**Kick-off: diver-steered underwater camera rig**

A heritage service's dive team maps wrecks from overlapping photographs. It needs a self-powered rig with three downward cameras, steered by one diver behind it, without a tether. Boats and divers change, so setting up must be repeatable.

The customer supplies:
- Mirrorless cameras, 134 × 101 × 68 mm, with 14 mm wide-angle lenses 89 mm across. Each weighs 1.2 kg and has a 1/4-20 thread in its base.
- One large dome for an outer camera: radius 92 mm, flange 186 mm.

Targets:
- Outer lenses at least 1.3 m apart, the third at least 0.9 m ahead of them.
- Each view adjustable by 15° fore and aft and 40° sideways, both ways. An outer camera's mount moves no more than 2.5 mm under 50 N.
- All shutters fire together, and the diver can see each camera's picture.
- Charging and picture download without opening a housing. Cameras run for 4 hours.
- Sealed to IP68 at 50 m in sea water, with a warning if water gets in.
- Neutral within 0.5 kg in sea and fresh water, hanging level when released.
- 150 N of thrust at 1 m/s for 45 minutes, from a 48 V supply drawing no more than 700 W.
- Thrust stops when the diver lets go. His arms must not carry the tow, but every handhold and tow point must take 250 N.
- No more than 60 kg in air. Stowed on deck within 2.2 × 1.0 m, loose lines apart.

We expect to build three a year. This is a premium product: reliable pictures matter more than unit cost, but three rigs a year will not repay expensive tooling. Processes and suppliers are open.

## Design

Three requirements pull against each other. The cameras want a wide, stiff triangle, the deck allows 1.0 m, and everything I add must float. I start with the triangle.

**A wide triangle that folds**

One housing for three cameras would be over 1.3 m wide and full of air that needs ballast. I give each camera its own pod. Two pods sit on outriggers, the third on a cross tube at the nose. With the outriggers 5° behind square, the outer lenses come 1.51 m apart, and the nose lens at least 1.07 m ahead of them. A rigid frame that wide is 1.72 m across and fails the deck limit, so the outriggers fold backward. Folded, the rig is 0.88 m wide and 1.95 m long.

The outrigger is a 35 mm tube with a 2 mm wall, loaded 570 mm from its root. Its second moment is 28,300 mm⁴. In carbon at 110 GPa, 50 N bends it 50 × 570³ / (3 × 110,000 × 28,300) = 1.0 mm. Aluminium at 69 GPa gives 1.6 mm. I estimate that joints and plates add nearly 1 mm, which would leave aluminium no margin. I specify carbon with four fifths of its wall in lengthwise plies, because an ordinary tube may be no stiffer than aluminium. Such plies are soft in twist, though, and the camera sits 145 mm ahead of the tube: at 5 GPa in shear that adds 50 × 145² × 570 / (5,000 × 56,600) = 2.1 mm. The total of about 4 mm misses the 2.5 mm allowed, so a larger tube with diagonal carbon plies has to be worked out. Glass plies inside and outside keep the carbon off the metal.

One clamp shape serves the outriggers, the cross tube and the pods: a slit ring on a disc with three arc slots. At the roots it gives the fold, at the pods the sideways toe of ±45°. The pods' rings also turn about 20° each way on the tube, for fore-and-aft aim. There a screw head in a slot ends the movement and keeps the pod on when the lever is eased. At the fold, three M6 screws at 8 kN on a 37 mm radius hold 3 × 8,000 × 0.15 × 0.037 = 133 N m. The 50 N load asks for 29 N m. These screws are eased at every fold, so they run in steel bushes rather than aluminium threads.

The stops fix only the ends of each movement, and a setting between them would not come back by eye alone. So each disc has a line for every degree, 0.8 mm apart at its rim, and the rear plate or pod saddle has a mark beside it. One degree on a 35 mm tube is only 0.3 mm, so the rings have lines 5° apart, which is 1.5 mm. Opposite the middle one, a white line is painted on the tube, at the pods and also where the tubes could turn in their own levered clamps. The engraved lines are filled with white paint.

**Keeping water out at 50 m**

The sea presses with 0.5 MPa. Round housings suit that, and they can be turned. The console tube is the largest, 200 mm with a 5 mm wall. Taken as endless, it buckles at 69,000 / 3.64 × (5 / 97.5)³ = 2.6 MPa, five times the load. Its flat front plate worries me more. At 9 mm thick and 177 mm across the pocket, it sees 36 MPa with a clamped edge and about 60 MPa with a free one, before the socket holes concentrate it. That plate goes first in the pressure test.

Each tube end takes a spigot with two 3.5 mm O-rings in 2.8 mm grooves, a 20% squeeze. Pressure pushes the closures inward, so the locks only work near the surface. The pods, opened most often, are locked by a nylon cord that pulls out by hand. Console and scooter use radial screws outside the rings.

Camera and dome mount on the same port plate, so opening the cap does not disturb their alignment. A slide moves the camera ±10 mm to put the lens's entrance pupil at the dome's centre. The customer's large dome needs a wider plate on the right pod.

**Thrust, and who carries it**

Two small thrusters would cancel each other's torque, but would double the motors, shaft seals and controllers. I choose one 220 mm propeller in an open duct on a scooter hull between the rails. For 175 N at 1 m/s, momentum theory asks for about 175 × 2.08 = 364 W at the disc. I allow 4.1 N m at 1,200 rpm, which is 515 W at the shaft. The frameless motor is rated at 4.3 N m, so it drives directly without a gearbox, but with only 5% in hand. The blade pitch of 110 mm advances at 2.2 m/s against a flow of about 2.1 m/s, so the blades rely on their camber. The thrust figure is an estimate until measured.

Thrust passes through the drive pin and the shaft's shoulder into the forward 6002 bearing. At the motor's 12 N m peak, the pin presses on the nylon hub with about 17 MPa. Two lip seals on a hard sleeve close the tail, with grease between them.

A tow cord runs from eyes above and below the thrust line to the diver's harness. Its snap slides, so both legs pull alike. If one eye took all 250 N, the 8.5 mm of nylon beside its hole would see 250 / (8.5 × 12) = 2.5 MPa. The same pull at the free end of the grip bends its 30 mm bar to about 10 MPa, and to roughly 20 MPa where the switch lead's hole weakens it. The hole's edge, on the stretched side, can double that, close to the 45 MPa or so of printed PA12, so the bar must be thickened there or the hole moved to the other side. On the console handle it makes 250 × 0.27 = 68 N m about the tilt axis. Two 4.5 kN levers at 74 mm hold 100 N m with one friction face counted. The thumb switch is spring-return, and releasing it brakes the propeller.

**Floating level**

Foam goes high where it can: in the rails and outriggers, over the rails and on the hull under the console. Seven steel weights of 0.45 kg go low, on a keel that is also the foot. Two more under the left front plate balance the wide port. The rig displaces about 53 litres, so fresh water takes away 53 × 0.025 = 1.3 kg of lift. Three keel weights, about 1.2 kg net in water, come off to match.

**Making three a year**

No mould pays here. Housings are turned and milled from 6061, the scooter's nose is turned from acetal, and plates and bridges are laser-cut, with accurate holes made afterwards. Shapes that would need many set-ups, such as collars, pod saddles, shades, propeller, shroud and grip, are printed in PA12. Floats are milled from rigid foam. Tubes, domes, motor, seals, sockets and most electronics are bought.

**Power, cables and service**

The scooter has a 700 Wh pack at 48 V. The console's 98 Wh pack feeds three cameras at 0.35 A and the logic at 0.3 A: 1.35 × 14.4 = 19 W, or 5 hours. One timer board fires all shutters, and a switch puts any camera on the monitor. Each pod has a video and a control cable with different plug threads and keys. They run along the tubes, with slack at the fold. Sealed sockets charge both packs and read the memory cards. Leak probes in pods and console work a red lamp; those in the scooter open its contactor, so there the warning is that thrust stops.

The scooter is built first, tail forward, then its bridges and keel. The rails follow, then float, outriggers, pods and console, with the outer cables laid last. For service the tail draws out aft with the battery while the hull stays in the frame.

**Check against the brief**

- Lens spacing: met, 1.49 m and 1.03 m even with the outriggers square, at their forward stops, and still 1.39 m and 0.98 m with the pods turned to their worst, against 1.3 m and 0.9 m.
- Repeatable setting-up: provided. Stops fix the ends of each movement, and between them the folds and toes are read to a degree on lines 0.8 mm apart, the aim on lines 5° apart; how closely a setting returns is to be tested.
- Adjustment: met, about ±20° and ±45° against 15° and 40°.
- Movement under 50 N: not met, about 4 mm estimated against 2.5 mm; to be tested once the outrigger tube is changed.
- Customer's cameras and large dome: met. The body's corners clear the 168 mm bore by 3 mm, the 89 mm lens has a 92 mm hole, and the 186 mm flange a 187 mm seat.
- Shutters together and picture view: provided, timing to be tested.
- Charging and download with housings shut: met, through two charge sockets and one USB-C socket.
- Camera running time: 5 hours calculated, to be tested.
- IP68 at 50 m and leak warning: to be tested, front plate first.
- Buoyancy and level: estimated within 0.2 kg, both to be trimmed and tested in both waters.
- Thrust: not yet met. 175 N is estimated without the guard, and two plain grids would leave about 133 N; to be tested once the guard is designed.
- Supply: 48 V is met. At 80% drive efficiency the draw is 515 / 0.8 = 644 W, to be tested. Even at 700 W the pack lasts 60 minutes on its rated capacity.
- Stop on release, and tow taken by the harness: both provided, to be tested.
- 250 N pulls: the tow eye holds, at 2.5 MPa against about 45, and so does the tilt clamp, with 100 N m against 68. The grip isn't shown to hold until its hole is dealt with; complete assemblies are to be proof-loaded.
- Mass: 54 kg by a sum over the pieces; to be weighed against 60 kg.
- Deck space: met by the rig itself, 1.95 × 0.88 m; its cradle is still to be designed.
- Cost: not costed.

Three more weak spots must be cured before release. The centre of buoyancy lies only about 7 mm above the centre of mass, and about 4 mm in fresh water, so the righting moment never exceeds 54 × 9.81 × 0.007 = 3.7 N m. That is less than the propeller's 4.1 N m, and the diver must hold the roll at full thrust. Either the duct's struts must be shaped to counter the torque, or foam and weights set further apart; which of them is enough has to be worked out. The duct has no guard. Both its openings need one that keeps fingers, hoses and the tow cord from the blades; it will cost some thrust, so the 150 N must be measured with it fitted. A grid with 10 mm holes between 1.5 mm bars blocks 24% of an opening, and at 2.1 m/s takes about 0.5 × 1,025 × 2.1² × 0.038 × 0.24 = 21 N. Two take 42 N, and only 25 N is in hand, so the holes, the bars, their distance from the blades and the propeller have to be worked out together. The keel is a narrow foot, the lower tow eye clears a flat deck by 1 mm, and an aimed pod can hang below the keel. The pods must therefore be upright, and the rig steadied, when it is set down. Hands are not enough for 54 kg on a rolling boat: the rig needs a separate deck cradle, within the 2.2 × 1.0 m, with straps to hold it and lashings to the deck. The cradle's width has to be worked out from the measured centre of mass.

design.py (build123d, millimetres) builds the pieces and their assembly, and ends with product, the parts list, where each made piece names the folder of its shop programs. Its other words: bodies: what moves as one, the first standing still; joins: how the copies of a body hold; joints: a tree, each at 0 in the pose drawn; stops: copies that meet at the end of a range; cables: drawn only; order: each copy with the way it comes from, and how far; show: about six seconds of the product at work; stands: false if it is held, hung or bolted down; yearly: how many are made in a year; spec: the ratings, loads, sizes and flows of such a product; drives: what moves each axis; tools: tool points with their payload; balances: it walks, flies, swims or balances. Part 1 of 4:

FILE: design.py
"""A diver-steered survey rig with three downward cameras on a folding carbon frame, driven by a scooter.
x forward, y left, z up. Heights of the frame are measured from the rails' axis, x from the outrigger roots."""

from collections import defaultdict
from functools import cache
from math import cos, radians, sin, sqrt, tan

from build123d import *


# ---- Frame
RAIL_Z = 119  # the rails' axis above the floor
TUBE_D, TUBE_WALL, TUBE_SEAT = 35, 2, 35.06
RAIL_Y, RAIL_FROM, RAIL_TO = 140, -95, 1035
PLATE_T, SEAT_H = 8, 20
PLATE_TOP = SEAT_H + PLATE_T
ROOT_Y, FRONT_X, FRONT_Y = 180, 1042, 215  # centres of the swivel clamps on the corner plates
ARM_REACH, ARM_SWEEP, ARM_STUB = 570, 5, 20
FRONT_SADDLE_X, FRONT_PLUNGER_X = 970, 942
REAR_SADDLES_X, REAR_PLUNGER_X = (-56, 66), -82
FRONT_PLATE = [(926, 120), (1000, 92), (1046, 66), (1090, 160), (1090, 264), (1012, 264), (926, 164)]
REAR_PLATE = [(-96, 126), (-64, 109), (84, 109), (84, 172), (30, 229), (-36, 229), (-72, 170), (-96, 152)]
SADDLE_L, SADDLE_BOLTS, SADDLE_W, SADDLE_LOW, SADDLE_GAP = 24, 48, 60, 26, 1
PLUNGER_PIN, PLUNGER_THREAD, PLUNGER_TRAVEL = 5, 17, 5
COLLAR_D, COLLAR_W, COLLAR_BOSS, CLIP_Y = 48, 20, 32, 29
ARM_COLLAR_AT, RAIL_COLLAR_X = 92, 280
ARM_TIES_AT, RAIL_TIES_X = (250, 430), (720, 870)
FLOAT_X, FLOAT_L, FLOAT_W, FLOAT_LAYER, FLOAT_BOLTS, FLOAT_SINK = 544, 130, 412, 41, 60, 7.5
SLEEVE_D, SLEEVE_L = 10, 60  # the float's bolts tighten on sleeves
FOAM_D, RAIL_FOAM_X, RAIL_FOAM_L, ARM_FOAM_L = 30.8, -72, 750, 565  # foam rods in the tubes give lift

# ---- Trim: foam high on the scooter, and weights that unscrew low on a keel, which is also the rig's foot
HULL_FLOAT = [(35, 45), (236, 45), (236, 131), (120, 150), (60, 150), (35, 125)]  # its side, x and z
HULL_FLOAT_W, HULL_FLOAT_R = 192, 40
KEEL = [(-10, 45), (20, 45), (45, 20), (215, 20), (230, 30), (380, 30), (395, 90), (480, 90)]  # its left edge
KEEL_T, KEEL_SEAT_W, KEEL_BOLT_Y, KEEL_THREAD = 12, 50, 14, 15
TRIM, TRIM_BOLTS, TRIM_SINK = (75, 40, 20), 24, 7
SEA_TRIM_X = (290, 332, 374)  # these weights come off in fresh water
KEEL_TRIM_X, KEEL_TRIM_Y = 437, (-66, -22, 22, 66)
FRONT_TRIM_Y = (188, 230)  # under the left front plate; they balance the wide port
ANODE_D, ANODE_H, ANODE_THREAD = 22, 10, 8  # zinc
FRONT_ANODE, KEEL_ANODE = (1046, 100), (120, 0)

# ---- Swivel clamp
DISC_D, DISC_T, PILOT_D, PILOT_H = 90, 8, 12, 4
SLOT_R, SLOT_W, SLOT_HALF, SLOTS = 37, 6.6, 45, (0, 120, 240)
RING_D, RING_W, RING_Z = 50, 28, 33
LUG_X, LUG_END, LUG_TOP, LUG_SLOPE, LUG_SEAT, SLIT_Z, SLIT_W = -25.5, -33, 49, 15, 12.5, 38, 2
FRONT_SCREWS_AT = 10  # place of the first screw in its slot
BUSH_D, BUSH_FLANGE, BUSH_FLANGE_T, BUSH_L, FOLD_SCREW_L = 9, 14, 2, 7.8, 18  # the fold's screws run in steel bushes, flanged under the rear plate
LINE_W, SCALE_R, MARK_W, MARK = 0.3, (43, 41.5), 0.5, (45.5, 53)  # engraved as deep as wide: a line a degree on the disc, each fifth longer, and the mark beside it
AIM, AIM_SLOT, AIM_PLUG_L = 20, (23.2, 9.2), 20  # a screw's head under the tube runs in the slot: it ends the aim and keeps the pod on

# ---- Closures: a spigot with two 3.5 mm O-rings, locked outside them by a cord (pods) or by radial screws
SPIGOT_L, LOCK_AT, GROOVES_AT, GROOVE_W, GROOVE_DEEP, CORD = 28, 6, (13, 20), 4.8, 2.8, 3.5
MOUTH = 2.5  # the tube's mouth is so much wider, so that the rings pass the cord's groove and the screw holes
LOCK_THREAD, PRY_W, PRY_DEEP, PRY_ANGLES = 10, 12, 2.5, (60, 240)
FACE_CORD, FACE_GROOVE_W, FACE_GROOVE_DEEP = 2.5, 3.4, 1.95
STEM_CORD, STEM_GROOVE_W, STEM_GROOVE_DEEP = 1.5, 2, 1.15  # under each socket, valve and switch

# ---- Camera pod; z = 0 is the top of the cap
POD_D, POD_BORE, POD_SEAT, POD_H = 180, 168, 169, 192
POD_AHEAD, POD_ABOVE = 145, 108  # from the carrying tube's axis
EDGE_BREAK, SLOT_BREAK = 0.4, 0.3  # edges that a hand meets: the rims of cap and ports, and the tube's slots and notches
CAP_FLANGE, CAP_T, CAP_BOSS, CAP_RECESS, CAP_POCKET = 8, 9, 18, 156, 150
LOCK_CORD, LOCK_CORD_AT, LOCK_GROOVE, LOCK_TAIL, LOCK_SLOT = 3, 6.6, 3.2, 40, (-4, 34)
KEY_D, KEY_L, KEY_AT, KEY_HOLE, KEY_NOTCH = 3, 10, 2, 7, 4  # cap and port go in one way only
PANE, PANE_R, PANE_T, PANE_LAP = (50, 92), 9, 10, 6
GASKET_T, GASKET_W, GASKET_GROOVE_W, GASKET_GROOVE_DEEP = 2, 2.8, 4.3, 1.6
BEZEL, BEZEL_R, BEZEL_T = (68, 110), 12, 3
BEZEL_SCREWS = [(x, y) for x in (-29.5, 29.5) for y in (-39, -13, 13, 39)] + [(0, -50.5), (0, 50.5)]
POD_SOCKETS, POD_VALVE = {"control": (56, -16), "video": (56, 16)}, (-54, 20)
SOCKET_H, SOCKET_TAIL, PLUG_TOP = 8, 18, 62
SOCKET_MOUTHS = {"control": (14, 1, (90, 210)), "video": (18, 1.5, (90,))}  # thread, pitch and keys: neither plug goes on the other's socket
PORT_D, PORT_FACE, PORT_FLOOR, LENS_HOLE = 180, -198, -182, 92
PUPIL_Z = -179  # entrance pupil, and the centre of the dome
DOME_R, DOME_WALL, DOME_FLANGE, DOME_FLANGE_T, DOME_RING = 70, 6, 146, 6, 130
SHADE_D, SHADE_H, SHADE_PCD, SHADE_SCREWS = 174, 13, 160, 6
WIDE_D, WIDE_NECK_D, WIDE_FACE, WIDE_T, WIDE_PCD, WIDE_SCREWS = 224, 176, -217, 10, 212, 12
WIDE_OFFSET = (14, 8)  # the right pod's lens and dome lie forward and inboard of its axis
POD_ANODE_D, POD_ANODE_H, POD_ANODE_POST, POD_ANODE_ANGLE, WIDE_ANODE_ANGLE = 14, 8, (7, 15), 105, 90  # under the shade, outside the lens's view
WIDE_DOME_R, WIDE_DOME_WALL, WIDE_DOME_FLANGE, WIDE_DOME_RING = 92, 7, 186, 165
CAMERA_BACK, CAMERA_FRONT, CAMERA_BASE, TRIPOD_Z = -55, -95, -38, -80
LENS_FRONT, LENS_D, CENTRING = -196, 89, 10
TRACK_X, TRACK_T, TRACK_W, TRACK_TOP, TRACK_FOOT, TRAY_LOCK_Z = -46, 8, 36, -44, 8, -64
TRACK_SCREWS = [(-61, -10), (-61, 10)]
GUTTER_D, GUTTER_LIP, GUTTER_DEEP, WIDE_GUTTER_DEEP, GUTTER_R, PROBE_AT = 152, 3, 3, 7, 4.5, (0, -62)  # keeps what runs down the wall out of the lens hole
LEAK_RING, WIDE_LEAK_RING, LEAK_RING_T = (113, 121), (142, 150), 1.5  # just inside the dome's O-ring
LEAD_PLUG, TRACK_PLUG_Z = (16, 8, 6), -110
STRAP_W, STRAP_T, STRAPS_Z, STRAP_BACK, STRAP_BACK_R = 22, 1.5, (-87, -135), 37, 60
POD_SADDLE_W, POD_SADDLE_H = 92, 116
PEG_D, PEG_DEEP = 6, 2  # the saddle's peg sets the pod's height and turn

# ---- Console; z runs from the front face toward the diver, y is up
CONSOLE_AT, CONSOLE_TILT, TILT_RANGE = (295, 223), 16, (-4, 29)
CONSOLE_D, CONSOLE_BORE, CONSOLE_SEAT, CONSOLE_SEAM = 200, 190, 191, 122
RIM_D, RIM_FROM, RIM_TO, RIM_END, RIM_BORE, RIM_BEVEL = 212, 146, 158, 172, 160, 8
CONSOLE_RECESS, CONSOLE_POCKET, RIB_W, RIB_TOP, RIB_FILLET, RING_STEP, RING_POCKET_TO = 178, 177, 12, 19, 8.5, 110, 135  # plate and ring are pocketed between their screws
VIEW_D, WINDOW_D, WINDOW_T, WINDOW_Z, WINDOW_RING = 150, 176, 20, 142, 160
RIM_PCD, RIM_SCREWS, POST_ANGLES = 194, 10, (54, 126)
CONSOLE_LOCKS, FOOT_ANGLES, CONSOLE_PRY = (45, 135), (225, 315), (160, 340)
CONSOLE_SOCKETS = {(word, kind): (x, y) for kind, y in (("video", 28), ("control", -8)) for word, x in (("left", -40), ("nose", 0), ("right", 40))}
CONSOLE_USB, USB_HUB, USB_HUB_AT = (-28, -58), (56, 18, 8), (0, -33)
CONSOLE_VALVE, CONSOLE_CHARGE, CONSOLE_ANODE, CONSOLE_PROBE = (0, -55), (28, -58), (-52, -52), (0, -80)
BUTTONS, BUTTON_HOLE, BUTTON_TAIL = [(-28, -56), (0, -60), (28, -56)], 12.1, 28  # run, view and power
DECK_D, DECK_T, DECK_POSTS, DECKS_Z = 146, 2, 88, (54, 116)
OUTER_HOLES, INNER_HOLES, DECK_NOTCH = (92, 52), (50, 36), (70, 54)
LAMPS, LAMP_D, DECK_PLUG = {"Alarm lamp": (-16, 43), "Run lamp": (16, 43)}, 5, (-14, -43)  # the lamps stand over the monitor
CONSOLE_PACK, CRADLE_WALL, CRADLE_FOOT, CRADLE_W = (76, 70, 38), 2.5, 4, 62
BOARD, BOARD_T, BOARD_GAP = (120, 62), 1.6, 6
HEADERS = {"right": (-30, -24), "nose": (-9, -24), "left": (12, -24), "buttons": (30, -24), "charge": (-54, 14), "battery": (-27, 24), "power": (-8, 24), "monitor": (4, 24), "video": (14, 24), "lamps": (24, 24), "probe": (34, 24)}
FOOT_Y, PIVOT, TILT_SLOT_R, TILT_SLOT_W = 99, (-76, 28), 74, 8.4
FOOT_L, FOOT_INNER, FOOT_TOP, FOOT_LOW, FOOT_RELIEF = 118, 64, -58, -87, (50, 19)
CHEEK_T, CHEEK_BOLTS_Z, CHEEK_THREAD, PIVOT_D, PIVOT_PLAY = 6, (74, 122), 16, 10, 0.15
CHEEK_WINDOW_D, CHEEK_WINDOW_AT, EAR_W, EAR_TOP = 44, (-36, -8), 24, 132
POST, POST_H, HANDLE_D, HANDLE_RISE, HANDLE_R = 24, 42, 16, 40, 27

# ---- Scooter; z runs aft from the hull's rear end, y is up
SCOOTER_AT = (-20, 10)
HULL_D, HULL_BORE, HULL_SEAT, HULL_L = 190, 180, 181, 356
NOSE_SIDE_R, NOSE_TIP_R, SPIGOT_BORE = 175, 65, 152
CONE_FROM, CONE_TO, BOSS_D, TAIL_END = 12, 135, 70, 160
MOTOR_D, MOTOR_FROM, MOTOR_TO, ROTOR_BORE = 115, 45, 70, 72
SHAFT_D, SHAFT_MID_D, BEARING_D, BEARING_W, REAR_BEARING_Z = 15, 19, 32, 9, 114  # 6002 bearings
SEAL_D, SEAL_W, SEALS_Z, HUB_PIN_Z, DRIVE_PIN_Z, PIN_L = 30, 7, (145, 152), 35, 168, 28  # two seals, packed with grease between
LAND_D, LAND_L = 18, 38  # the hard sleeve that the seals run on
NECK_D, NECK_FROM, NECK_TO, SHOULDER_D = 18.5, 125, 143, 29  # the neck steers the sleeve, and so the magnets, into the stator
MOTOR_ROOM_D, CONE_POCKET_D, CONE_POCKET_TO, CONE_RIB_W, HUB_HOLE_D, HUB_HOLE_PCD = 130, 151, 24, 18, 16, 47
SHIELD_PROBE, BULKHEAD_PROBE = (0, -68), (0, -80)
SHIELD_T, SHIELD_PCD, ROD_PCD, WIRE_D, WIRE_HOLES = 8, 142, 124, 20, [(-44, 0), (44, 0)]
UNIT_SCREWS, CONTROLLER_Y, CONTACTOR_Y = 68, 32, -32
SPACER_D, SPACER_L, BULKHEAD_T, PACK_W, PACK_L, PACK_D, ROD_L = 10, 220, 4, 113.6, 160, 144, 404
BULKHEAD_D, RUNNER_D, RUNNER_BORE, RUNNER_T, RUNNER_PCD, RUNNER_LEAD = 171, 178.8, 153, 6, 162, (2.5, 1)  # only the runner's acetal touches the hull
FUSES, LEAD_TIES_Z = {"Fuse holder": (46, 0), "Charge fuse": (-46, 0)}, (-150, -90)  # both at the battery's end of their leads
GROMMET_BORE, GROMMET_D, GROMMET_LIP = 17, 23, 1.5
KNOB_AT, GLAND_AT, SPOT_DEEP, SPOT_D = (45, 40), (120, 40), 1, 22  # angle round the cone, z
RELIEF_AT, CHARGE_AT, CONE_ANODE = (270, 40), (200, 40), (295, 26)
GRIP_Y, GRIP_Z, GRIP_D, GRIP_END, GRIP_BALL, PYLON_X = 136, 54, 30, 78, -42, (14, 64)  # over 120 from the blades
GRIP_FOOT, GRIP_FOOT_X, GRIP_FOOT_L, GRIP_SCREWS, GRIP_SCREW_Z, GRIP_TAIL_SCREW = 7, (-20, 36), 132, (74, 96), 6, (90, 124)
SHROUD_D, SHROUD_BORE, SHROUD_L, SHROUD_SCREWS, SHROUD_SCREW_Z = 246, 228, 86, (0, 180, 270), 149
STRUT_T, TOW_ANGLES, TOW_EYE, TOW_HOLE, TOW_LUG, TOW_WALL = 9, (90, 270), (121, 253), 5, 12, 7  # one eye over the thrust line, one under it
TOW_REACH, TOW_RISE = 730, 6  # from the eyes to the snap, whose hook is then 1 m behind the grip, at the diver's crotch ring
TOW_DOUBLED, TENSIONER, TENSIONER_BORES = 320, (18, 10, 32), 8  # the upper leg returns to a tensioner: slid along, it moves the snap 140 each way
MARKER, PAIR_TIE = (9, 20), (7.4, 12.6, 4)  # sleeves and ties on the pods' cables
PROP_FROM, PROP_TO, PROP_SEAT, PROP_HUB_D, PROP_PITCH, BLADE_Z = 163, 215, 196, 60, 110, 195  # 4.1 N m and 175 N at 1,200 rpm and 1 m/s
BLADE = [(24, 38, 12), (50, 56, 9.5), (76, 72, 7), (96, 64, 5), (110, 30, 3)]  # radius, chord, thickness
BRIDGE_T, BRIDGE_WALL, WING_T, FRONT_BRIDGE_X, REAR_BRIDGE_X, REAR_BOLT_Y = 20, 13, 16, 248, 5, 119
PINCH_GAP, PINCH_LUG, PINCH_ANGLE, PINCH_R, PINCH_BOLT_R = 4, 14, -50, 129, 120
LOW_ARM_TOP, LOW_ARM_T, LOW_ARM_ROOT, ROOT_POST_Y, ROOT_POST_D = -20, 12, -52, 166, 13  # the rear bridge's lower arms prop the outriggers' roots

INSERT_HOLE, INSERT_KNURL, INSERT_L, INSERT_FLANGE = 8, 8.6, 10, 12  # M6
PITCH = {3: 0.5, 4: 0.7, 5: 0.8, 6: 1, 8: 1.25, 10: 1.5}
CLEAR = {3: 3.4, 4: 4.5, 5: 5.5, 6: 6.6, 8: 8.4}
UP, DOWN = (Align.CENTER, Align.CENTER, Align.MIN), (Align.CENTER, Align.CENTER, Align.MAX)
CONE_SLOPE = (HULL_D - BOSS_D) / 2 / (CONE_TO - CONE_FROM)


# ---------------------------------------------------------------- Features
def turned(points, mode=Mode.ADD):
    """Revolves a half section (r, z) about z."""
    with BuildSketch(Plane.XZ) as half:
        Polygon(*points, align=None)
    revolve(half.sketch, Axis.Z, mode=mode)


def rod(d, z0, z1, mode=Mode.ADD):
    with Locations((0, 0, min(z0, z1))):
        Cylinder(d / 2, abs(z1 - z0), align=UP, mode=mode)


def bore(d, z0, z1):
    rod(d, z0, z1, Mode.SUBTRACT)


def block(x, y, z, mode=Mode.ADD):
    with Locations((sum(x) / 2, sum(y) / 2, sum(z) / 2)):
        Box(abs(x[1] - x[0]), abs(y[1] - y[0]), abs(z[1] - z[0]), mode=mode)


def engraved(x, z, w):
    """A line along x, in a face at z that looks up or down."""
    block(x, (-w / 2, w / 2), (z - w, z + w), Mode.SUBTRACT)


def hexagon(af, z0, z1, mode=Mode.ADD):
    with BuildSketch(Plane.XY.offset(z0), mode=Mode.PRIVATE) as outline:
        RegularPolygon(af / 2, 6, major_radius=False)
    extrude(outline.sketch, z1 - z0, mode=mode)


def drill_depth(m, depth):
    return depth + 2 * PITCH[m]


def drilled(d, depth):
    """A blind hole under each location, with the drill's point."""
    bore(d, 1, -depth)
    with Locations((0, 0, -depth)):
        Cone(0, d / 2, d / 2 / tan(radians(59)), align=DOWN, mode=Mode.SUBTRACT)


def tapped(m, depth):
    bore(m, 1, -depth)
    drilled(m - PITCH[m], drill_depth(m, depth))


def insert_hole():
    """For a flanged insert, melted in flush: what is screwed on bears on the flange, so tightening can't draw it out."""
    bore(INSERT_HOLE, 0, -INSERT_L - 1)
    bore(INSERT_FLANGE, 0, -1)


def countersunk(m, depth):
    """A clearance hole for an ISO 10642 screw under each location."""
    bore(CLEAR[m], 0, -depth)
    with Locations((0, 0, 1)):
        Cone(m / 2, 1.12 * m + 1, 0.62 * m + 1, align=DOWN, mode=Mode.SUBTRACT)


def radial(r, z, angles):
    """Places on a cylinder, their z pointing outward."""
    return [Rot(0, 0, a) * Pos(r, 0, z) * Rot(0, 90, 0) for a in angles]


def on_cone(angle, z, out=0):
    """A place on the tail cone, its z along the normal."""
    r = HULL_D / 2 - (z - CONE_FROM) * CONE_SLOPE
    return Rot(0, 0, angle) * Location(Plane((r, 0, z), x_dir=(0, 1, 0), z_dir=(1, 0, CONE_SLOPE))) * Pos(0, 0, out)


def circle_of(pcd, count, start=0):
    return [polar(pcd / 2, start + k * 360 / count) for k in range(count)]


def polar(r, angle):
    return r * cos(radians(angle)), r * sin(radians(angle))


def corners(size):
    return [(i * size[0] / 2, j * size[1] / 2) for i in (-1, 1) for j in (-1, 1)]


def spigot_r(seat):
    return (seat + MOUTH) / 2 - 0.1


def spigot(seat, z, way):
    """The outline of a spigot from its shoulder at z; it has 0.2 of play in the seat."""
    land, root = seat / 2 - 0.1, seat / 2 - GROOVE_DEEP
    grooves = [p for g in GROOVES_AT for p in ((land, g), (root, g), (root, g + GROOVE_W), (land, g + GROOVE_W))]
    return [(r, z + way * h) for r, h in [(spigot_r(seat), 0), (spigot_r(seat), 9.5), (land, 10.75), *grooves, (land, SPIGOT_L - 1), (land - 1, SPIGOT_L)]]


def tube_section(d, inner, seat, z0, z1):
    """The wall of a pressure tube with a seat for a spigot at both ends."""
    mouth = (seat + MOUTH) / 2
    end = [(d / 2, 0.4), (d / 2 - 0.4, 0), (mouth + 0.4, 0), (mouth, 0.4), (mouth, 9.6), (seat / 2, GROOVES_AT[0]), (seat / 2, SPIGOT_L + 1), (inner / 2, SPIGOT_L + 2)]
    return [(r, z0 + h) for r, h in end] + [(r, z1 - h) for r, h in end[::-1]]


def notches(d, z, deep, width, angles):
    """In the end of a tube, from z; a blade is twisted in the wide ones to draw the closure."""
    with Locations(*[Rot(0, 0, a) for a in angles]):
        block((d / 2 - 8, d / 2 + 1), (-width / 2, width / 2), (z, z + deep), Mode.SUBTRACT)


def ribbed_pocket(d, rib_r, rib_w, angles):
    """A round pocket that leaves a rib from the wall in to each screw at rib_r."""
    with BuildSketch(mode=Mode.PRIVATE) as pocket:
        Circle(d / 2)
        for a in angles:
            SlotCenterPoint(polar(d / 2, a), polar(rib_r, a), rib_w, mode=Mode.SUBTRACT)
        offset(amount=-RIB_FILLET)
        offset(amount=RIB_FILLET)
    return pocket.sketch


def face_groove(ring, z):
    """The groove for a face O-ring of that bore, in a face that looks down."""
    inner = ring / 2 - 0.2
    with BuildSketch(Plane.XY.offset(z)) as groove:
        Circle(inner + FACE_GROOVE_W)
        Circle(inner, mode=Mode.SUBTRACT)
    extrude(groove.sketch, FACE_GROOVE_DEEP, mode=Mode.SUBTRACT)


# ---------------------------------------------------------------- Frame
def carbon_tube(length, holes=()):
    with BuildPart() as tube:
        rod(TUBE_D, 0, length)
        bore(TUBE_D - 2 * TUBE_WALL, 0, length)
        for z in holes:
            with Locations(*radial(TUBE_D / 2, z, [180])):
                bore(PLUNGER_PIN + 0.1, 1, -5)
    return tube.part


@cache
def make_rail():
    return carbon_tube(RAIL_TO - RAIL_FROM, (REAR_PLUNGER_X - RAIL_FROM, FRONT_PLUNGER_X - RAIL_FROM))


@cache
def make_outrigger():
    return carbon_tube(ARM_REACH + 2 * ARM_STUB, [ARM_REACH + ARM_STUB])


@cache
def make_cross_tube():
    return carbon_tube(2 * FRONT_Y + RING_W, [FRONT_Y + RING_W / 2])


PLUG_SECTION = [(r, s * z) for s in (-1, 1) for r, z in [(0, AIM_PLUG_L / 2), (FOAM_D / 2 - 1, AIM_PLUG_L / 2), (FOAM_D / 2, AIM_PLUG_L / 2 - 1)][::-s]]


@cache
def make_aim_plug():
    """The nut of the aim's stop screw, inside the tube."""
    with BuildPart() as plug:
        turned(PLUG_SECTION)
        with Locations(Rot(0, 90, 0)):
            bore(5, -TUBE_D, TUBE_D)
    return plug.part


TRIM_SPOTS = [(s * TRIM_BOLTS / 2, 0) for s in (-1, 1)]


@cache
def make_trim_weight():
    """0.45 kg. One M8 holds it on the keel, two M6 under a front plate."""
    with BuildPart() as weight:
        Box(*TRIM, align=UP)
        bore(8, 0, TRIM[2])
        with Locations(*TRIM_SPOTS):
            bore(CLEAR[6], 0, TRIM[2])
            bore(11, TRIM[2] - TRIM_SINK, TRIM[2])
    return weight.part


KEEL_BOLTS = [(x, s * KEEL_BOLT_Y) for x in (REAR_BRIDGE_X, FRONT_BRIDGE_X) for s in (-1, 1)]
KEEL_WEIGHTS = [(KEEL_TRIM_X, y) for y in KEEL_TRIM_Y] + [(x, 0) for x in SEA_TRIM_X]


@cache
def make_keel():
    with BuildPart() as keel:
        with BuildSketch() as shape:
            Polygon(*[(x, -y) for x, y in KEEL], *KEEL[::-1], align=None)
            fillet(shape.vertices(), 8)
        extrude(amount=KEEL_T)
        for m, spots in ((6, KEEL_BOLTS), (8, KEEL_WEIGHTS)):
            with Locations(*[Pos(x, y) * Rot(180, 0, 0) for x, y in spots]):
                countersunk(m, KEEL_T)
        with Locations(KEEL_ANODE):
            bore(5, 0, KEEL_T)
    return keel.part


@cache
def make_saddle_float():
    """Fills the room between the hull and the console."""
    top = max(z for _, z in HULL_FLOAT)
    with BuildPart() as foam:
        with BuildSketch(Plane.XZ):
            Polygon(*HULL_FLOAT, align=None)
        extrude(amount=HULL_FLOAT_W / 2, both=True)
        with BuildSketch(Plane.YZ):
            RectangleRounded(HULL_FLOAT_W, 2 * top, HULL_FLOAT_R)
            with Locations((0, SCOOTER_AT[1])):
                Circle(HULL_D / 2 + 0.05, mode=Mode.SUBTRACT)
        extrude(amount=FRONT_BRIDGE_X, mode=Mode.INTERSECT)
    return foam.part


def saddle_bolts(xs):
    return [(x, RAIL_Y + s * SADDLE_BOLTS / 2) for x in xs for s in (-1, 1)]


def slot_screws(first):
    return [polar(SLOT_R, first + a) for a in SLOTS]


def corner_plate(outline, centre, first, lock_d, saddles, plunger, threads, mark=None):
    """A left corner plate about its middle plane; turned over, it is the right one. lock_d: the holes under the clamp's slots."""
    with BuildPart() as plate:
        with BuildSketch() as shape:
            Polygon(*outline, align=None)
            near = [v for v in shape.vertices() if v.Y > centre[1]]
            fillet(near, 42)
            fillet([v for v in shape.vertices() if any(abs(v.X - x) + abs(v.Y - y) < 0.01 for x, y in outline)], 8)
            with Locations(centre):
                Circle(PILOT_D / 2 + 0.05, mode=Mode.SUBTRACT)
                with Locations(*slot_screws(first)):
                    Circle(lock_d / 2, mode=Mode.SUBTRACT)
            with Locations(*saddle_bolts(saddles)):
                Circle(CLEAR[6] / 2, mode=Mode.SUBTRACT)
            with Locations((plunger, RAIL_Y)):
                Circle(10 / 2, mode=Mode.SUBTRACT)  # M10 x 1 for the plunger
            for m, spots in threads.items():
                with Locations(*spots):
                    Circle(m / 2, mode=Mode.SUBTRACT)
        extrude(amount=PLATE_T / 2, both=True)
        if mark is not None:  # on both faces, as the plate serves on both sides
            with Locations(Pos(*centre) * Rot(0, 0, mark)):
                for face in (-PLATE_T / 2, PLATE_T / 2):
                    engraved(MARK, face, MARK_W)
    return plate.part


FRONT_THREADS = {6: [(FRONT_X + x, y) for y in FRONT_TRIM_Y for x, _ in TRIM_SPOTS], 5: [FRONT_ANODE]}
REAR_THREADS = {6: [(REAR_BRIDGE_X, y) for y in (REAR_BOLT_Y, ROOT_POST_Y)]}


@cache
def make_front_plate():
    return corner_plate(FRONT_PLATE, (FRONT_X, FRONT_Y), -FRONT_SCREWS_AT, 6, [FRONT_SADDLE_X], FRONT_PLUNGER_X, FRONT_THREADS)


@cache
def make_rear_plate():
    return corner_plate(REAR_PLATE, (0, ROOT_Y), SLOT_HALF, BUSH_D, REAR_SADDLES_X, REAR_PLUNGER_X, REAR_THREADS, 180 + SLOT_HALF)


SADDLE_TOP, SADDLE_THREAD = -SADDLE_GAP / 2, 14


@cache
def make_rail_saddle():
    """The lower half of a rail clamp; the rail lies along z. The gap to the upper half lets the bolts squeeze it all round."""
    with BuildPart() as saddle:
        with BuildSketch() as shape:
            with Locations((0, (SADDLE_TOP - SADDLE_LOW) / 2)):
                Rectangle(SADDLE_W, SADDLE_TOP + SADDLE_LOW)
            fillet(shape.vertices().group_by(Axis.Y)[0], 14)
            Circle(TUBE_SEAT / 2, mode=Mode.SUBTRACT)
        extrude(amount=SADDLE_L / 2, both=True)
        with Locations(*[Pos(s * SADDLE_BOLTS / 2, SADDLE_TOP) * Rot(-90, 0, 0) for s in (-1, 1)]):
            tapped(6, SADDLE_THREAD)
    return saddle.part


@cache
def make_rail_seat():
    """The upper half, backed by a plate or by the front bridge's wing."""
    with BuildPart() as seat:
        with BuildSketch():
            with Locations((0, (SEAT_H - SADDLE_TOP) / 2)):
                Rectangle(SADDLE_W, SEAT_H + SADDLE_TOP)
            Circle(TUBE_SEAT / 2, mode=Mode.SUBTRACT)
        extrude(amount=SADDLE_L / 2, both=True)
        with Locations(*[Pos(s * SADDLE_BOLTS / 2, SEAT_H) * Rot(-90, 0, 0) for s in (-1, 1)]):
            bore(CLEAR[6], 0, -SEAT_H)
    return seat.part


@cache
def make_swivel_clamp():
    """A slit ring for a tube along y, on a disc that turns on its pilot and is locked through three arc slots."""
    with BuildPart() as clamp:
        with BuildSketch(Plane.XZ):
            with Locations((0, RING_Z)):
                Circle(RING_D / 2)
            x, z = polar(RING_D / 2, 90 + LUG_SLOPE)
            Polygon((LUG_END, DISC_T), (RING_D / 2, DISC_T), (RING_D / 2, RING_Z), (x, RING_Z + z), (LUG_END, RING_Z + z + (LUG_END - x) * tan(radians(LUG_SLOPE))), align=None)
        extrude(amount=RING_W / 2, both=True)
        with BuildSketch():
            half = [(LUG_END, 3), (LUG_X + 3, RING_W / 2), (RING_D / 2, RING_W / 2)]
            Polygon(*half, *[(x, -y) for x, y in half[::-1]], align=None)
        extrude(amount=RING_Z + RING_D, mode=Mode.INTERSECT)
        with BuildSketch():
            Circle(DISC_D / 2)
            for a in SLOTS:
                SlotArc(Edge.make_circle(SLOT_R, start_angle=a - SLOT_HALF, end_angle=a + SLOT_HALF), SLOT_W, mode=Mode.SUBTRACT)
        extrude(amount=DISC_T)
        turned([(0, 0), (PILOT_D / 2, 0), (PILOT_D / 2, 0.4 - PILOT_H), (PILOT_D / 2 - 0.4, -PILOT_H), (0, -PILOT_H)])
        with Locations(Pos(0, 0, RING_Z) * Rot(90, 0, 0)):
            bore(TUBE_SEAT, -RING_W, RING_W)
        block((LUG_END - 1, -10), (-RING_W, RING_W), (SLIT_Z, SLIT_Z + SLIT_W), Mode.SUBTRACT)
        with Locations((LUG_X, 0, SLIT_Z)):
            bore(LUG_SEAT, LUG_TOP - SLIT_Z, RING_D)
            bore(CLEAR[6], 1, LUG_TOP - SLIT_Z)
            tapped(6, 16)
        for fifth, inner in zip((False, True), SCALE_R):  # the disc's degrees
            with Locations(*[Rot(0, 0, 180 + a) for a in range(-SLOT_HALF, SLOT_HALF + 1) if (a % 5 == 0) == fifth]):
                engraved((inner, DISC_D / 2 + 1), DISC_T, LINE_W)
        with Locations(*[Pos(0, 0, RING_Z) * Rot(0, a - 90, 0) * Rot(90, 0, 0) for a in range(-AIM, AIM + 1, 5)]):  # read against a line painted on the tube
            for face in (-RING_W / 2, RING_W / 2):
                engraved((TUBE_D / 2 - 0.5, RING_D / 2 + 1), face, LINE_W)
    return clamp.part


@cache
def make_aim_clamp():
    """A pod's swivel clamp, with the slot for the stop screw."""
    with BuildPart() as clamp:
        add(make_swivel_clamp())
        with BuildSketch(Plane.YZ):
            with Locations((0, RING_Z)):
                SlotOverall(*AIM_SLOT, rotation=90)
        extrude(amount=RING_D, mode=Mode.SUBTRACT)
    return clamp.part


@cache
def make_tube_collar():
    """A pinch collar round z, with a boss for the float's bolt (+y) and a clip for two cables (+x)."""
    with BuildPart() as collar:
        with BuildSketch() as shape:
            Circle(COLLAR_D / 2)
            with Locations((0, COLLAR_BOSS / 2)):
                RectangleRounded(18, COLLAR_BOSS, 2)
            with Locations((0, -22)):
                RectangleRounded(22, 22, 3)
            with Locations((CLIP_Y - 2, 0)):
                RectangleRounded(17, 18, 4)
            Circle(TUBE_SEAT / 2, mode=Mode.SUBTRACT)
            with Locations((0, -26)):
                Rectangle(2, 20, mode=Mode.SUBTRACT)
            with Locations((CLIP_Y, 0)):
                RectangleRounded(6.5, 12.5, 3, mode=Mode.SUBTRACT)
            with Locations((CLIP_Y + 5, 0)):
                Rectangle(8, 4.4, mode=Mode.SUBTRACT)
        extrude(amount=COLLAR_W / 2, both=True)
        with Locations(Pos(0, COLLAR_BOSS) * Rot(-90, 0, 0)):
            insert_hole()
        with Locations(Pos(0, -26.5) * Rot(0, 90, 0)):
            bore(CLEAR[4], 0, 12)
            bore(5, 0, -12)  # M4 insert
    return collar.part


FLOAT_SPOTS = corners((FLOAT_BOLTS, 2 * RAIL_Y))


def float_layer():
    with BuildSketch() as shape:
        RectangleRounded(FLOAT_L, FLOAT_W, 10)
        with Locations(*FLOAT_SPOTS):
            Circle(SLEEVE_D / 2 + 0.25, mode=Mode.SUBTRACT)
    extrude(shape.sketch, FLOAT_LAYER)


@cache
def make_lower_float():
    with BuildPart() as layer:
        float_layer()
        chamfer(layer.faces().sort_by(Axis.Z)[-1].outer_wire().edges(), 2)
        with BuildSketch():
            with Locations(*FLOAT_SPOTS):
                RectangleRounded(COLLAR_W + 8, COLLAR_D, 6)  # room for the collars
        extrude(amount=COLLAR_BOSS - TUBE_D / 2 + 0.5, mode=Mode.SUBTRACT)
    return layer.part


@cache
def make_upper_float():
    with BuildPart() as layer:
        float_layer()
        chamfer(layer.faces().sort_by(Axis.Z)[-1].outer_wire().edges(), 4)
        with Locations(*FLOAT_SPOTS):
            bore(20, FLOAT_LAYER - FLOAT_SINK, FLOAT_LAYER)
    return layer.part


PINCH = Pos(0, SCOOTER_AT[1]) * Rot(0, 0, PINCH_ANGLE)  # x runs out along the slit
PINCH_HEAD = PINCH * Pos(PINCH_BOLT_R, -PINCH_GAP / 2 - PINCH_LUG) * Rot(90, 0, 0)
KEEL_THREADS = [Pos(s * KEEL_BOLT_Y, KEEL_T - RAIL_Z) * Rot(90, 0, 0) for s in (-1, 1)]
CHEEK_THREADS = [Pos(s * FOOT_Y, z) * Rot(0, s * 90, 0) for s in (-1, 1) for z in CHEEK_BOLTS_Z]


def bridge(wing_z, wing_end, bolts, head):
    """A slit ring round the scooter's hull (z), with a wing to each side and a seat for the keel; y = 0 is the height of the rails' axis.
    The front one has a head for the console's cheeks, the rear one an arm under each rail."""
    axis, outer = SCOOTER_AT[1], HULL_D / 2 + BRIDGE_WALL
    both_sides = lambda right: Polygon(*[(-x, y) for x, y in right], *right[::-1], align=None)
    with BuildPart() as part:
        with BuildSketch():
            with Locations((0, axis)):
                Circle(outer)
            with Locations((0, wing_z + WING_T / 2)):
                RectangleRounded(2 * wing_end, WING_T, 2)
            with Locations(PINCH * Pos(PINCH_R / 2, 0)):
                RectangleRounded(PINCH_R, PINCH_GAP + 2 * PINCH_LUG, 3)
            with Locations((0, (KEEL_T - RAIL_Z) / 2)):
                RectangleRounded(KEEL_SEAT_W, RAIL_Z - KEEL_T, 3)
            if head:
                ear = FOOT_Y - EAR_W
                both_sides([(ear - 12, 120), (ear, EAR_TOP), (FOOT_Y, EAR_TOP), (FOOT_Y, CHEEK_BOLTS_Z[0] - 12), (outer + 1, 50), (outer + 1, wing_z + 1)])
            else:
                tip, under = ROOT_POST_Y + 9, LOW_ARM_TOP - LOW_ARM_T
                both_sides([(tip, LOW_ARM_TOP), (tip, under), (ROOT_POST_Y - 9, under), (80, LOW_ARM_ROOT)])
            with Locations((0, axis)):
                Circle(HULL_D / 2 + 0.03, mode=Mode.SUBTRACT)
            with Locations(PINCH * Pos(PINCH_R, 0)):
                Rectangle(PINCH_R, PINCH_GAP, mode=Mode.SUBTRACT)
        extrude(amount=BRIDGE_T / 2, both=True)
        with Locations(*[Pos(s * y, wing_z) * Rot(-90, 0, 0) for s in (-1, 1) for y in bolts]):
            bore(CLEAR[6], 0, WING_T)
        with Locations(PINCH_HEAD):
            bore(CLEAR[6], 0, -PINCH_LUG - 1)
            bore(6, 0, -2 * PINCH_LUG - PINCH_GAP)
        with Locations(*KEEL_THREADS):
            tapped(6, KEEL_THREAD)
        if head:
            with Locations(*CHEEK_THREADS):
                tapped(8, CHEEK_THREAD)
        else:
            with Locations(*[Pos(s * ROOT_POST_Y, LOW_ARM_TOP) * Rot(-90, 0, 0) for s in (-1, 1)]):
                bore(CLEAR[6], 0, -LOW_ARM_T)
    return part.part


FRONT_BRIDGE_BOLTS = [y for _, y in saddle_bolts([0])]


@cache
def make_front_bridge():
    return bridge(SEAT_H, RAIL_Y + SADDLE_W / 2 + 3, FRONT_BRIDGE_BOLTS, True)


@cache
def make_rear_bridge():
    return bridge(PLATE_TOP, REAR_BOLT_Y + 11, [REAR_BOLT_Y], False)


# ---------------------------------------------------------------- Camera pod
POD_ENDS = {"cap": (-CAP_FLANGE, -1), "port": (-POD_H, 1)}  # each end of the tube, and the way into it
CORDS_Z = {end: z + way * LOCK_CORD_AT for end, (z, way) in POD_ENDS.items()}
KEYS = {end: radial(spigot_r(POD_SEAT), z + way * KEY_AT, [180])[0] for end, (z, way) in POD_ENDS.items()}
CORD_R = (POD_SEAT + MOUTH - 0.1) / 2
PEG = radial(POD_D / 2, -POD_ABOVE, [180])[0]


def cord_groove(end):
    """Half of it lies in the tube, half in the spigot."""
    half = LOCK_GROOVE / 2
    turned([(CORD_R + i * half, CORDS_Z[end] + j * half) for i, j in ((-1, -1), (1, -1), (1, 1), (-1, 1))], Mode.SUBTRACT)


def pod_lock(end):
    cord_groove(end)
    with Locations(KEYS[end]):
        drilled(KEY_D, KEY_HOLE)


@cache
def make_pod_tube():
    """The outer edges of its slots and notches are drawn sharp, without SLOT_BREAK."""
    with BuildPart() as tube:
        turned(tube_section(POD_D, POD_BORE, POD_SEAT, -POD_H, -CAP_FLANGE))
        for end, (z, way) in POD_ENDS.items():
            cord_groove(end)
            with BuildSketch(Plane.YZ.offset(CORD_R - LOCK_GROOVE / 2)):  # the cord is pushed in here
                with Locations((sum(LOCK_SLOT) / 2, CORDS_Z[end])):
                    SlotOverall(LOCK_SLOT[1] - LOCK_SLOT[0], LOCK_GROOVE)
            extrude(amount=10, mode=Mode.SUBTRACT)
            notches(POD_D, z, way * PRY_DEEP, PRY_W, PRY_ANGLES)
            notches(POD_D, z, way * KEY_NOTCH, KEY_D + 0.1, [180])
        with Locations(PEG):
            bore(PEG_D, 1, -PEG_DEEP)
    return tube.part


CAP_SECTION = [(0, 0), (POD_D / 2 - 1.5, 0), (POD_D / 2, -1.5), (POD_D / 2, EDGE_BREAK - CAP_FLANGE), (POD_D / 2 - EDGE_BREAK, -CAP_FLANGE), *spigot(POD_SEAT, -CAP_FLANGE, -1), (CAP_RECESS / 2, -CAP_FLANGE - SPIGOT_L), (CAP_RECESS / 2, -CAP_BOSS), (0, -CAP_BOSS)]
PANE_FLOOR = BEZEL_T + PANE_T


def pane_outline(grow, mode=Mode.ADD):
    RectangleRounded(PANE[0] + 2 * grow, PANE[1] + 2 * grow, PANE_R + grow, mode=mode)


@cache
def make_pod_cap():
    with BuildPart() as cap:
        turned(CAP_SECTION)
        with BuildSketch(Plane.XY.offset(-CAP_BOSS)):  # pocketed round the window's boss
            Circle(CAP_POCKET / 2)
            RectangleRounded(*BEZEL, BEZEL_R, mode=Mode.SUBTRACT)
        extrude(amount=CAP_BOSS - CAP_T, mode=Mode.SUBTRACT)
        for size, r, grow, deep in ((BEZEL, BEZEL_R, 0.3, BEZEL_T), (PANE, PANE_R, 0.3, PANE_FLOOR), (PANE, PANE_R + 2, -PANE_LAP, CAP_BOSS)):
            with BuildSketch():
                RectangleRounded(size[0] + 2 * grow, size[1] + 2 * grow, r + grow)
            extrude(amount=-deep, mode=Mode.SUBTRACT)
        chamfer(cap.faces().sort_by(Axis.Z)[-1].inner_wires().edges(), EDGE_BREAK)
        with BuildSketch(Plane.XY.offset(-PANE_FLOOR)):  # the lip inside the gasket's groove carries the pane
            pane_outline(0.3)
            pane_outline(0.3 - GASKET_GROOVE_W, Mode.SUBTRACT)
        extrude(amount=-GASKET_GROOVE_DEEP, mode=Mode.SUBTRACT)
        with Locations(*[(x, y, -BEZEL_T) for x, y in BEZEL_SCREWS]):
            tapped(3, 6)
        with Locations(*POD_SOCKETS.values()):
            bore(16, 0, -CAP_T)  # M16 x 1.5
        with Locations(POD_VALVE):
            bore(12, 0, -CAP_T)  # M12 x 1.5
        pod_lock("cap")
    return cap.part


def pane_opening():
    RectangleRounded(PANE[0] - 2 * PANE_LAP, PANE[1] - 2 * PANE_LAP, PANE_R + 2 - PANE_LAP, mode=Mode.SUBTRACT)


@cache
def make_cap_window():
    with BuildPart() as pane:
        with BuildSketch():
            RectangleRounded(*PANE, PANE_R)
        extrude(amount=PANE_T)
    return pane.part


@cache
def make_window_gasket():
    with BuildPart() as gasket:
        with BuildSketch():
            pane_outline(-0.8)
            pane_outline(-0.8 - GASKET_W, Mode.SUBTRACT)
        extrude(amount=GASKET_T)
    return gasket.part


@cache
def make_window_bezel():
    with BuildPart() as bezel:
        with BuildSketch():
            RectangleRounded(*BEZEL, BEZEL_R)
            pane_opening()
        extrude(amount=-BEZEL_T)
        with Locations(*BEZEL_SCREWS):
            countersunk(3, BEZEL_T)
    return bezel.part


PORT_INSIDE = [*spigot(POD_SEAT, -POD_H, 1), (CAP_RECESS / 2, SPIGOT_L - POD_H), (CAP_RECESS / 2, PORT_FLOOR)]
PORT_SECTION = [(PORT_D / 2, -POD_H - EDGE_BREAK), (PORT_D / 2 - EDGE_BREAK, -POD_H), *PORT_INSIDE, (LENS_HOLE / 2, PORT_FLOOR), (LENS_HOLE / 2, PORT_FACE + 6), (LENS_HOLE / 2 + 10, PORT_FACE), (PORT_D / 2 - 0.5, PORT_FACE), (PORT_D / 2, PORT_FACE + 0.5)]
WIDE_NECK = [(WIDE_NECK_D / 2, -POD_H - EDGE_BREAK), (WIDE_NECK_D / 2 - EDGE_BREAK, -POD_H), *PORT_INSIDE, (0, PORT_FLOOR), (0, WIDE_FACE + WIDE_T), (WIDE_NECK_D / 2, WIDE_FACE + WIDE_T)]
WIDE_FLARE = [(LENS_HOLE / 2, PORT_FLOOR), (LENS_HOLE / 2, PORT_FACE + 6), (WIDE_LEAK_RING[0] / 2 - 0.5, WIDE_FACE)]
TRACK_THREAD, SHADE_THREAD = 9, 8.5
SHADE_SPOTS, WIDE_SPOTS = circle_of(SHADE_PCD, SHADE_SCREWS, 30), circle_of(WIDE_PCD, WIDE_SCREWS, 15)
POD_ANODE, WIDE_ANODE = polar(SHADE_PCD / 2, POD_ANODE_ANGLE), polar(WIDE_PCD / 2, WIDE_ANODE_ANGLE)


def port_holes(lens, deep):
    pod_lock("port")
    with BuildSketch(Plane.XY.offset(PORT_FLOOR), mode=Mode.PRIVATE) as gutter:
        Circle(GUTTER_D / 2)
        with Locations(lens):
            Circle(LENS_HOLE / 2 + GUTTER_LIP, mode=Mode.SUBTRACT)
            Rectangle(POD_D, TRACK_W + 4, align=(Align.MAX, Align.CENTER), mode=Mode.SUBTRACT)  # the track's pad
        fillet([v for v in gutter.vertices() if v.X < 0], GUTTER_R)
    extrude(gutter.sketch, -deep, mode=Mode.SUBTRACT)
    with Locations(*[Pos(*lens) * Pos(x, y, PORT_FLOOR) for x, y in TRACK_SCREWS]):
        tapped(4, TRACK_THREAD)


@cache
def make_port_plate():
    with BuildPart() as plate:
        turned(PORT_SECTION)
        port_holes((0, 0), GUTTER_DEEP)
        face_groove(DOME_RING, PORT_FACE)
        with Locations(*[Pos(x, y, PORT_FACE) * Rot(180, 0, 0) for x, y in (*SHADE_SPOTS, POD_ANODE)]):
            tapped(4, SHADE_THREAD)
    return plate.part


@cache
def make_wide_port_plate():
    with BuildPart() as flare:
        turned([(0, PORT_FLOOR), *WIDE_FLARE, (0, WIDE_FACE)])
    with BuildPart() as flange:
        rod(WIDE_D, WIDE_FACE, WIDE_FACE + WIDE_T)
        chamfer(flange.edges().filter_by(GeomType.CIRCLE), EDGE_BREAK)
        face_groove(WIDE_DOME_RING, WIDE_FACE)
        with Locations(*WIDE_SPOTS, WIDE_ANODE):
            bore(4, WIDE_FACE, WIDE_FACE + WIDE_T)
    with BuildPart() as plate:
        turned(WIDE_NECK)
        with Locations(WIDE_OFFSET):
            add(flange.part)
            add(flare.part, mode=Mode.SUBTRACT)
        port_holes(WIDE_OFFSET, WIDE_GUTTER_DEEP)
    return plate.part


def dome(r, wall, flange, face):
    with BuildPart() as part:
        with Locations((0, 0, PUPIL_Z)):
            Sphere(r)
        split(bisect_by=Plane.XY.offset(face - DOME_FLANGE_T / 2), keep=Keep.BOTTOM)
        rod(flange, face, face - DOME_FLANGE_T)
        with Locations((0, 0, PUPIL_Z)):
            Sphere(r - wall, mode=Mode.SUBTRACT)
    return part.part


@cache
def make_dome():
    return dome(DOME_R, DOME_WALL, DOME_FLANGE, PORT_FACE)


@cache
def make_wide_dome():
    return dome(WIDE_DOME_R, WIDE_DOME_WALL, WIDE_DOME_FLANGE, WIDE_FACE)

def shade(d, face, flange, lip, screws, anode, seat, flare, drop, root, tip, vents):
    """The ring that holds a dome, with a petal fore and aft."""
    r, low = d / 2, face - SHADE_H
    with BuildPart() as part:
        turned([(r - 3.5, low + 1), (r, low + 1), (r + flare, low - drop), (r + flare - 3.5, low - drop)])
        with BuildSketch(Plane.YZ) as petal:
            Polygon((-root / 2, low + 2), (-tip / 2, low - drop), (tip / 2, low - drop), (root / 2, low + 2), align=None)
            fillet(petal.vertices().group_by(Axis.Y)[0], 12)
            for width, down in vents:
                with Locations((0, low - down)):
                    SlotOverall(width, 4, mode=Mode.SUBTRACT)
        extrude(amount=d, both=True, mode=Mode.INTERSECT)
        turned([(flange / 2 + 0.5, face - 0.2), (r, face - 0.2), (r, low), (lip / 2, low), (lip / 2, face - DOME_FLANGE_T), (flange / 2 + 0.5, face - DOME_FLANGE_T)])
        with Locations(*screws):
            bore(CLEAR[4], face, low)
            bore(7.8, face - seat, low - drop)
        with Locations(anode):
            bore(POD_ANODE_POST[0] + 0.5, face, low)
    return part.part


SHADE_SEAT, WIDE_SHADE_SEAT = 9, 10


@cache
def make_shade():
    return shade(SHADE_D, PORT_FACE, DOME_FLANGE, 134, SHADE_SPOTS, POD_ANODE, SHADE_SEAT, 3, 40, 104, 54, [(40, 22)])


@cache
def make_wide_shade():
    return shade(WIDE_D, WIDE_FACE, WIDE_DOME_FLANGE, 166, WIDE_SPOTS, WIDE_ANODE, WIDE_SHADE_SEAT, 12, 48, 170, 105, [(60, 19), (78, 33)])


@cache
def make_camera_track():
    back = TRACK_X - TRACK_T
    with BuildPart() as track:
        block((back, TRACK_X), (-TRACK_W / 2, TRACK_W / 2), (PORT_FLOOR, TRACK_TOP))
        block((-68, back), (-TRACK_W / 2, TRACK_W / 2), (PORT_FLOOR, PORT_FLOOR + TRACK_FOOT))
        with BuildSketch(Plane.YZ.offset(back)):
            with Locations((0, TRAY_LOCK_Z)):
                SlotOverall(2 * CENTRING + 5, CLEAR[5], rotation=90)
        extrude(amount=TRACK_T, mode=Mode.SUBTRACT)
        with Locations(*TRACK_SCREWS):
            bore(CLEAR[4], PORT_FLOOR, PORT_FLOOR + TRACK_FOOT)
    return track.part


TRAY_W, TRIPOD_SINK = 56, 3.5


@cache
def make_camera_tray():
    """Straddles the track; its lip behind the camera keeps that from turning on the 1/4-20 UNC tripod screw."""
    with BuildPart() as tray:
        block((TRACK_X - 3, CAMERA_BASE), (-TRAY_W / 2, TRAY_W / 2), (CAMERA_FRONT, CAMERA_BACK + 5))
        block((CAMERA_BASE, CAMERA_BASE + 4), (-TRAY_W / 2, TRAY_W / 2), (CAMERA_BACK + 0.05, CAMERA_BACK + 5))
        block((TRACK_X - 3, TRACK_X), (-TRACK_W / 2 - 0.05, TRACK_W / 2 + 0.05), (CAMERA_FRONT, 0), Mode.SUBTRACT)
        with Locations(*radial(-TRACK_X, TRIPOD_Z, [180])):
            bore(CLEAR[6], 0, TRACK_X - CAMERA_BASE)
            bore(12, 0, -TRIPOD_SINK)
        with Locations(*radial(-TRACK_X, TRAY_LOCK_Z, [180])):
            bore(5, 0, TRACK_X - CAMERA_BASE)
    return tray.part


def strap_loop(out):
    """The line of a strap, round the pod and the saddle's bridge, grown by out."""
    c = (POD_D / 2 - STRAP_BACK_R) / STRAP_BACK
    s, big, small = sqrt(1 - c * c), POD_D / 2 + out, STRAP_BACK_R + out
    with BuildSketch(mode=Mode.PRIVATE) as loop:
        with BuildLine():
            front = ThreePointArc((-big * c, -big * s), (big, 0), (-big * c, big * s))
            back = ThreePointArc((-STRAP_BACK - small * c, small * s), (-STRAP_BACK - small, 0), (-STRAP_BACK - small * c, -small * s))
            Line(front @ 1, back @ 0)
            Line(back @ 1, front @ 0)
        make_face()
    return loop.sketch


SADDLE_BACK = Pos(RING_Z - POD_AHEAD, 0, -POD_ABOVE) * Rot(0, -90, 0) * Rot(0, 0, 180)  # where the swivel clamp's disc lies


@cache
def make_pod_saddle():
    with BuildPart() as saddle:
        with BuildSketch(Plane(SADDLE_BACK)):
            RectangleRounded(POD_SADDLE_H, POD_SADDLE_W, 8)
        extrude(amount=-40)
        bore(POD_D, 0, -POD_H)
        with Locations(PEG):
            rod(PEG_D - 0.4, 1, 0.2 - PEG_DEEP)
        with BuildSketch(mode=Mode.PRIVATE) as web:
            add(strap_loop(0))
            Rectangle(2 * POD_D, 72, mode=Mode.INTERSECT)
        with BuildSketch(*[Plane.XY.offset(z) for z in STRAPS_Z]):  # a tunnel for each strap
            add(strap_loop(STRAP_T + 1))
            add(web.sketch, mode=Mode.SUBTRACT)
        extrude(amount=STRAP_W / 2 + 0.5, both=True, mode=Mode.SUBTRACT)
        with Locations(SADDLE_BACK):
            bore(PILOT_D + 0.4, 0, -PILOT_H - 0.5)
            with Locations(Rot(0, 0, 180)):
                engraved(MARK, 0, MARK_W)
            with Locations(*slot_screws(0)):
                insert_hole()
    return saddle.part


# ---------------------------------------------------------------- Console
CONSOLE_LOCKS_Z = (CAP_FLANGE + LOCK_AT, CONSOLE_SEAM - LOCK_AT)
FOOT_SEAT, FOOT_THREAD, RIM_THREAD, POST_THREAD = CONSOLE_D / 2 + 6.5, 10.5, 13, 8


@cache
def make_console_tube():
    with BuildPart() as tube:
        turned(tube_section(CONSOLE_D, CONSOLE_BORE, CONSOLE_SEAT, CAP_FLANGE, CONSOLE_SEAM))
        for z in CONSOLE_LOCKS_Z:
            with Locations(*radial(CONSOLE_D / 2, z, CONSOLE_LOCKS)):
                countersunk(4, 7)
            with Locations(*radial(CONSOLE_D / 2, z, FOOT_ANGLES)):
                bore(CLEAR[5], 1, -7)
        notches(CONSOLE_D, CAP_FLANGE, PRY_DEEP, PRY_W, CONSOLE_PRY)
        notches(CONSOLE_D, CONSOLE_SEAM, -PRY_DEEP, PRY_W, CONSOLE_PRY)
    return tube.part


def console_locks(z):
    with Locations(*radial(spigot_r(CONSOLE_SEAT), z, CONSOLE_LOCKS)):
        tapped(4, LOCK_THREAD)
    with Locations(*radial(spigot_r(CONSOLE_SEAT), z, FOOT_ANGLES)):
        tapped(5, FOOT_THREAD)


CONSOLE_PLATE_SECTION = [(0, 0), (CONSOLE_D / 2 - 2, 0), (CONSOLE_D / 2, 2), (CONSOLE_D / 2, CAP_FLANGE), *spigot(CONSOLE_SEAT, CAP_FLANGE, 1), (CONSOLE_RECESS / 2, CAP_FLANGE + SPIGOT_L), (CONSOLE_RECESS / 2, RIB_TOP), (0, RIB_TOP)]
CONSOLE_RING_SECTION = [(CONSOLE_D / 2, CONSOLE_SEAM), *spigot(CONSOLE_SEAT, CONSOLE_SEAM, -1), (CONSOLE_RECESS / 2, CONSOLE_SEAM - SPIGOT_L), (CONSOLE_RECESS / 2, RING_STEP), (VIEW_D / 2, RING_STEP), (VIEW_D / 2, WINDOW_Z), (WINDOW_D / 2 + 0.5, WINDOW_Z), (WINDOW_D / 2 + 0.5, RIM_TO), (RIM_D / 2 - 1, RIM_TO), (RIM_D / 2, RIM_TO - 1), (RIM_D / 2, RIM_FROM + 2), (RIM_D / 2 - 2, RIM_FROM), (CONSOLE_D / 2 + 2, RIM_FROM), (CONSOLE_D / 2 + 2, CONSOLE_SEAM + 7), (CONSOLE_D / 2, CONSOLE_SEAM + 5)]
CONSOLE_BEZEL_SECTION = [(WINDOW_D / 2 + 0.5, RIM_TO + 0.2), (RIM_D / 2 - 1, RIM_TO + 0.2), (RIM_D / 2, RIM_TO + 1.2), (RIM_D / 2, RIM_END - 2), (RIM_D / 2 - 2, RIM_END), (RIM_BORE / 2 + RIM_BEVEL, RIM_END), (RIM_BORE / 2, RIM_END - RIM_BEVEL), (RIM_BORE / 2, WINDOW_Z + WINDOW_T), (WINDOW_D / 2 + 0.5, WINDOW_Z + WINDOW_T)]
WINDOW_SECTION = [(0, 0), (WINDOW_D / 2 - 0.5, 0), (WINDOW_D / 2, 0.5), (WINDOW_D / 2, WINDOW_T - 0.5), (WINDOW_D / 2 - 0.5, WINDOW_T), (0, WINDOW_T)]
RIM_SPOTS, POST_SPOTS = circle_of(RIM_PCD, RIM_SCREWS, POST_ANGLES[0]), corners((DECK_POSTS, DECK_POSTS))


@cache
def make_console_plate():
    with BuildPart() as plate:
        turned(CONSOLE_PLATE_SECTION)
        extrude(Pos(0, 0, RIB_TOP) * ribbed_pocket(CONSOLE_POCKET, DECK_POSTS / sqrt(2), RIB_W, CONSOLE_LOCKS + FOOT_ANGLES), CAP_T - RIB_TOP, mode=Mode.SUBTRACT)
        console_locks(CONSOLE_LOCKS_Z[0])
        with Locations(*CONSOLE_SOCKETS.values(), CONSOLE_USB):
            bore(16, 0, CAP_T)  # M16 x 1.5
        with Locations(CONSOLE_VALVE, CONSOLE_CHARGE):
            bore(12, 0, CAP_T)  # M12 x 1.5
        with Locations(*[(x, y, RIB_TOP) for x, y in POST_SPOTS]):
            tapped(4, POST_THREAD)
        with Locations(Pos(*CONSOLE_ANODE) * Rot(180, 0, 0)):
            tapped(5, ANODE_THREAD)
    return plate.part


@cache
def make_console_ring():
    with BuildPart() as ring:
        turned(CONSOLE_RING_SECTION)
        extrude(Pos(0, 0, RING_POCKET_TO) * ribbed_pocket(CONSOLE_POCKET, CONSOLE_POCKET / 2 - 2, RIB_W, CONSOLE_LOCKS + FOOT_ANGLES), -RING_POCKET_TO, mode=Mode.SUBTRACT)
        console_locks(CONSOLE_LOCKS_Z[1])
        face_groove(WINDOW_RING, WINDOW_Z - FACE_GROOVE_DEEP)
        with Locations(*[(x, y, RIM_TO) for x, y in RIM_SPOTS]):
            tapped(5, RIM_THREAD)
    return ring.part


@cache
def make_console_bezel():
    with BuildPart() as bezel:
        turned(CONSOLE_BEZEL_SECTION)
        with Locations(*RIM_SPOTS):
            bore(CLEAR[5], RIM_TO, RIM_END)
    return bezel.part


@cache
def make_monitor_window():
    with BuildPart() as window:
        turned(WINDOW_SECTION)
        with Locations(*BUTTONS):
            bore(BUTTON_HOLE, 0, WINDOW_T)
    return window.part
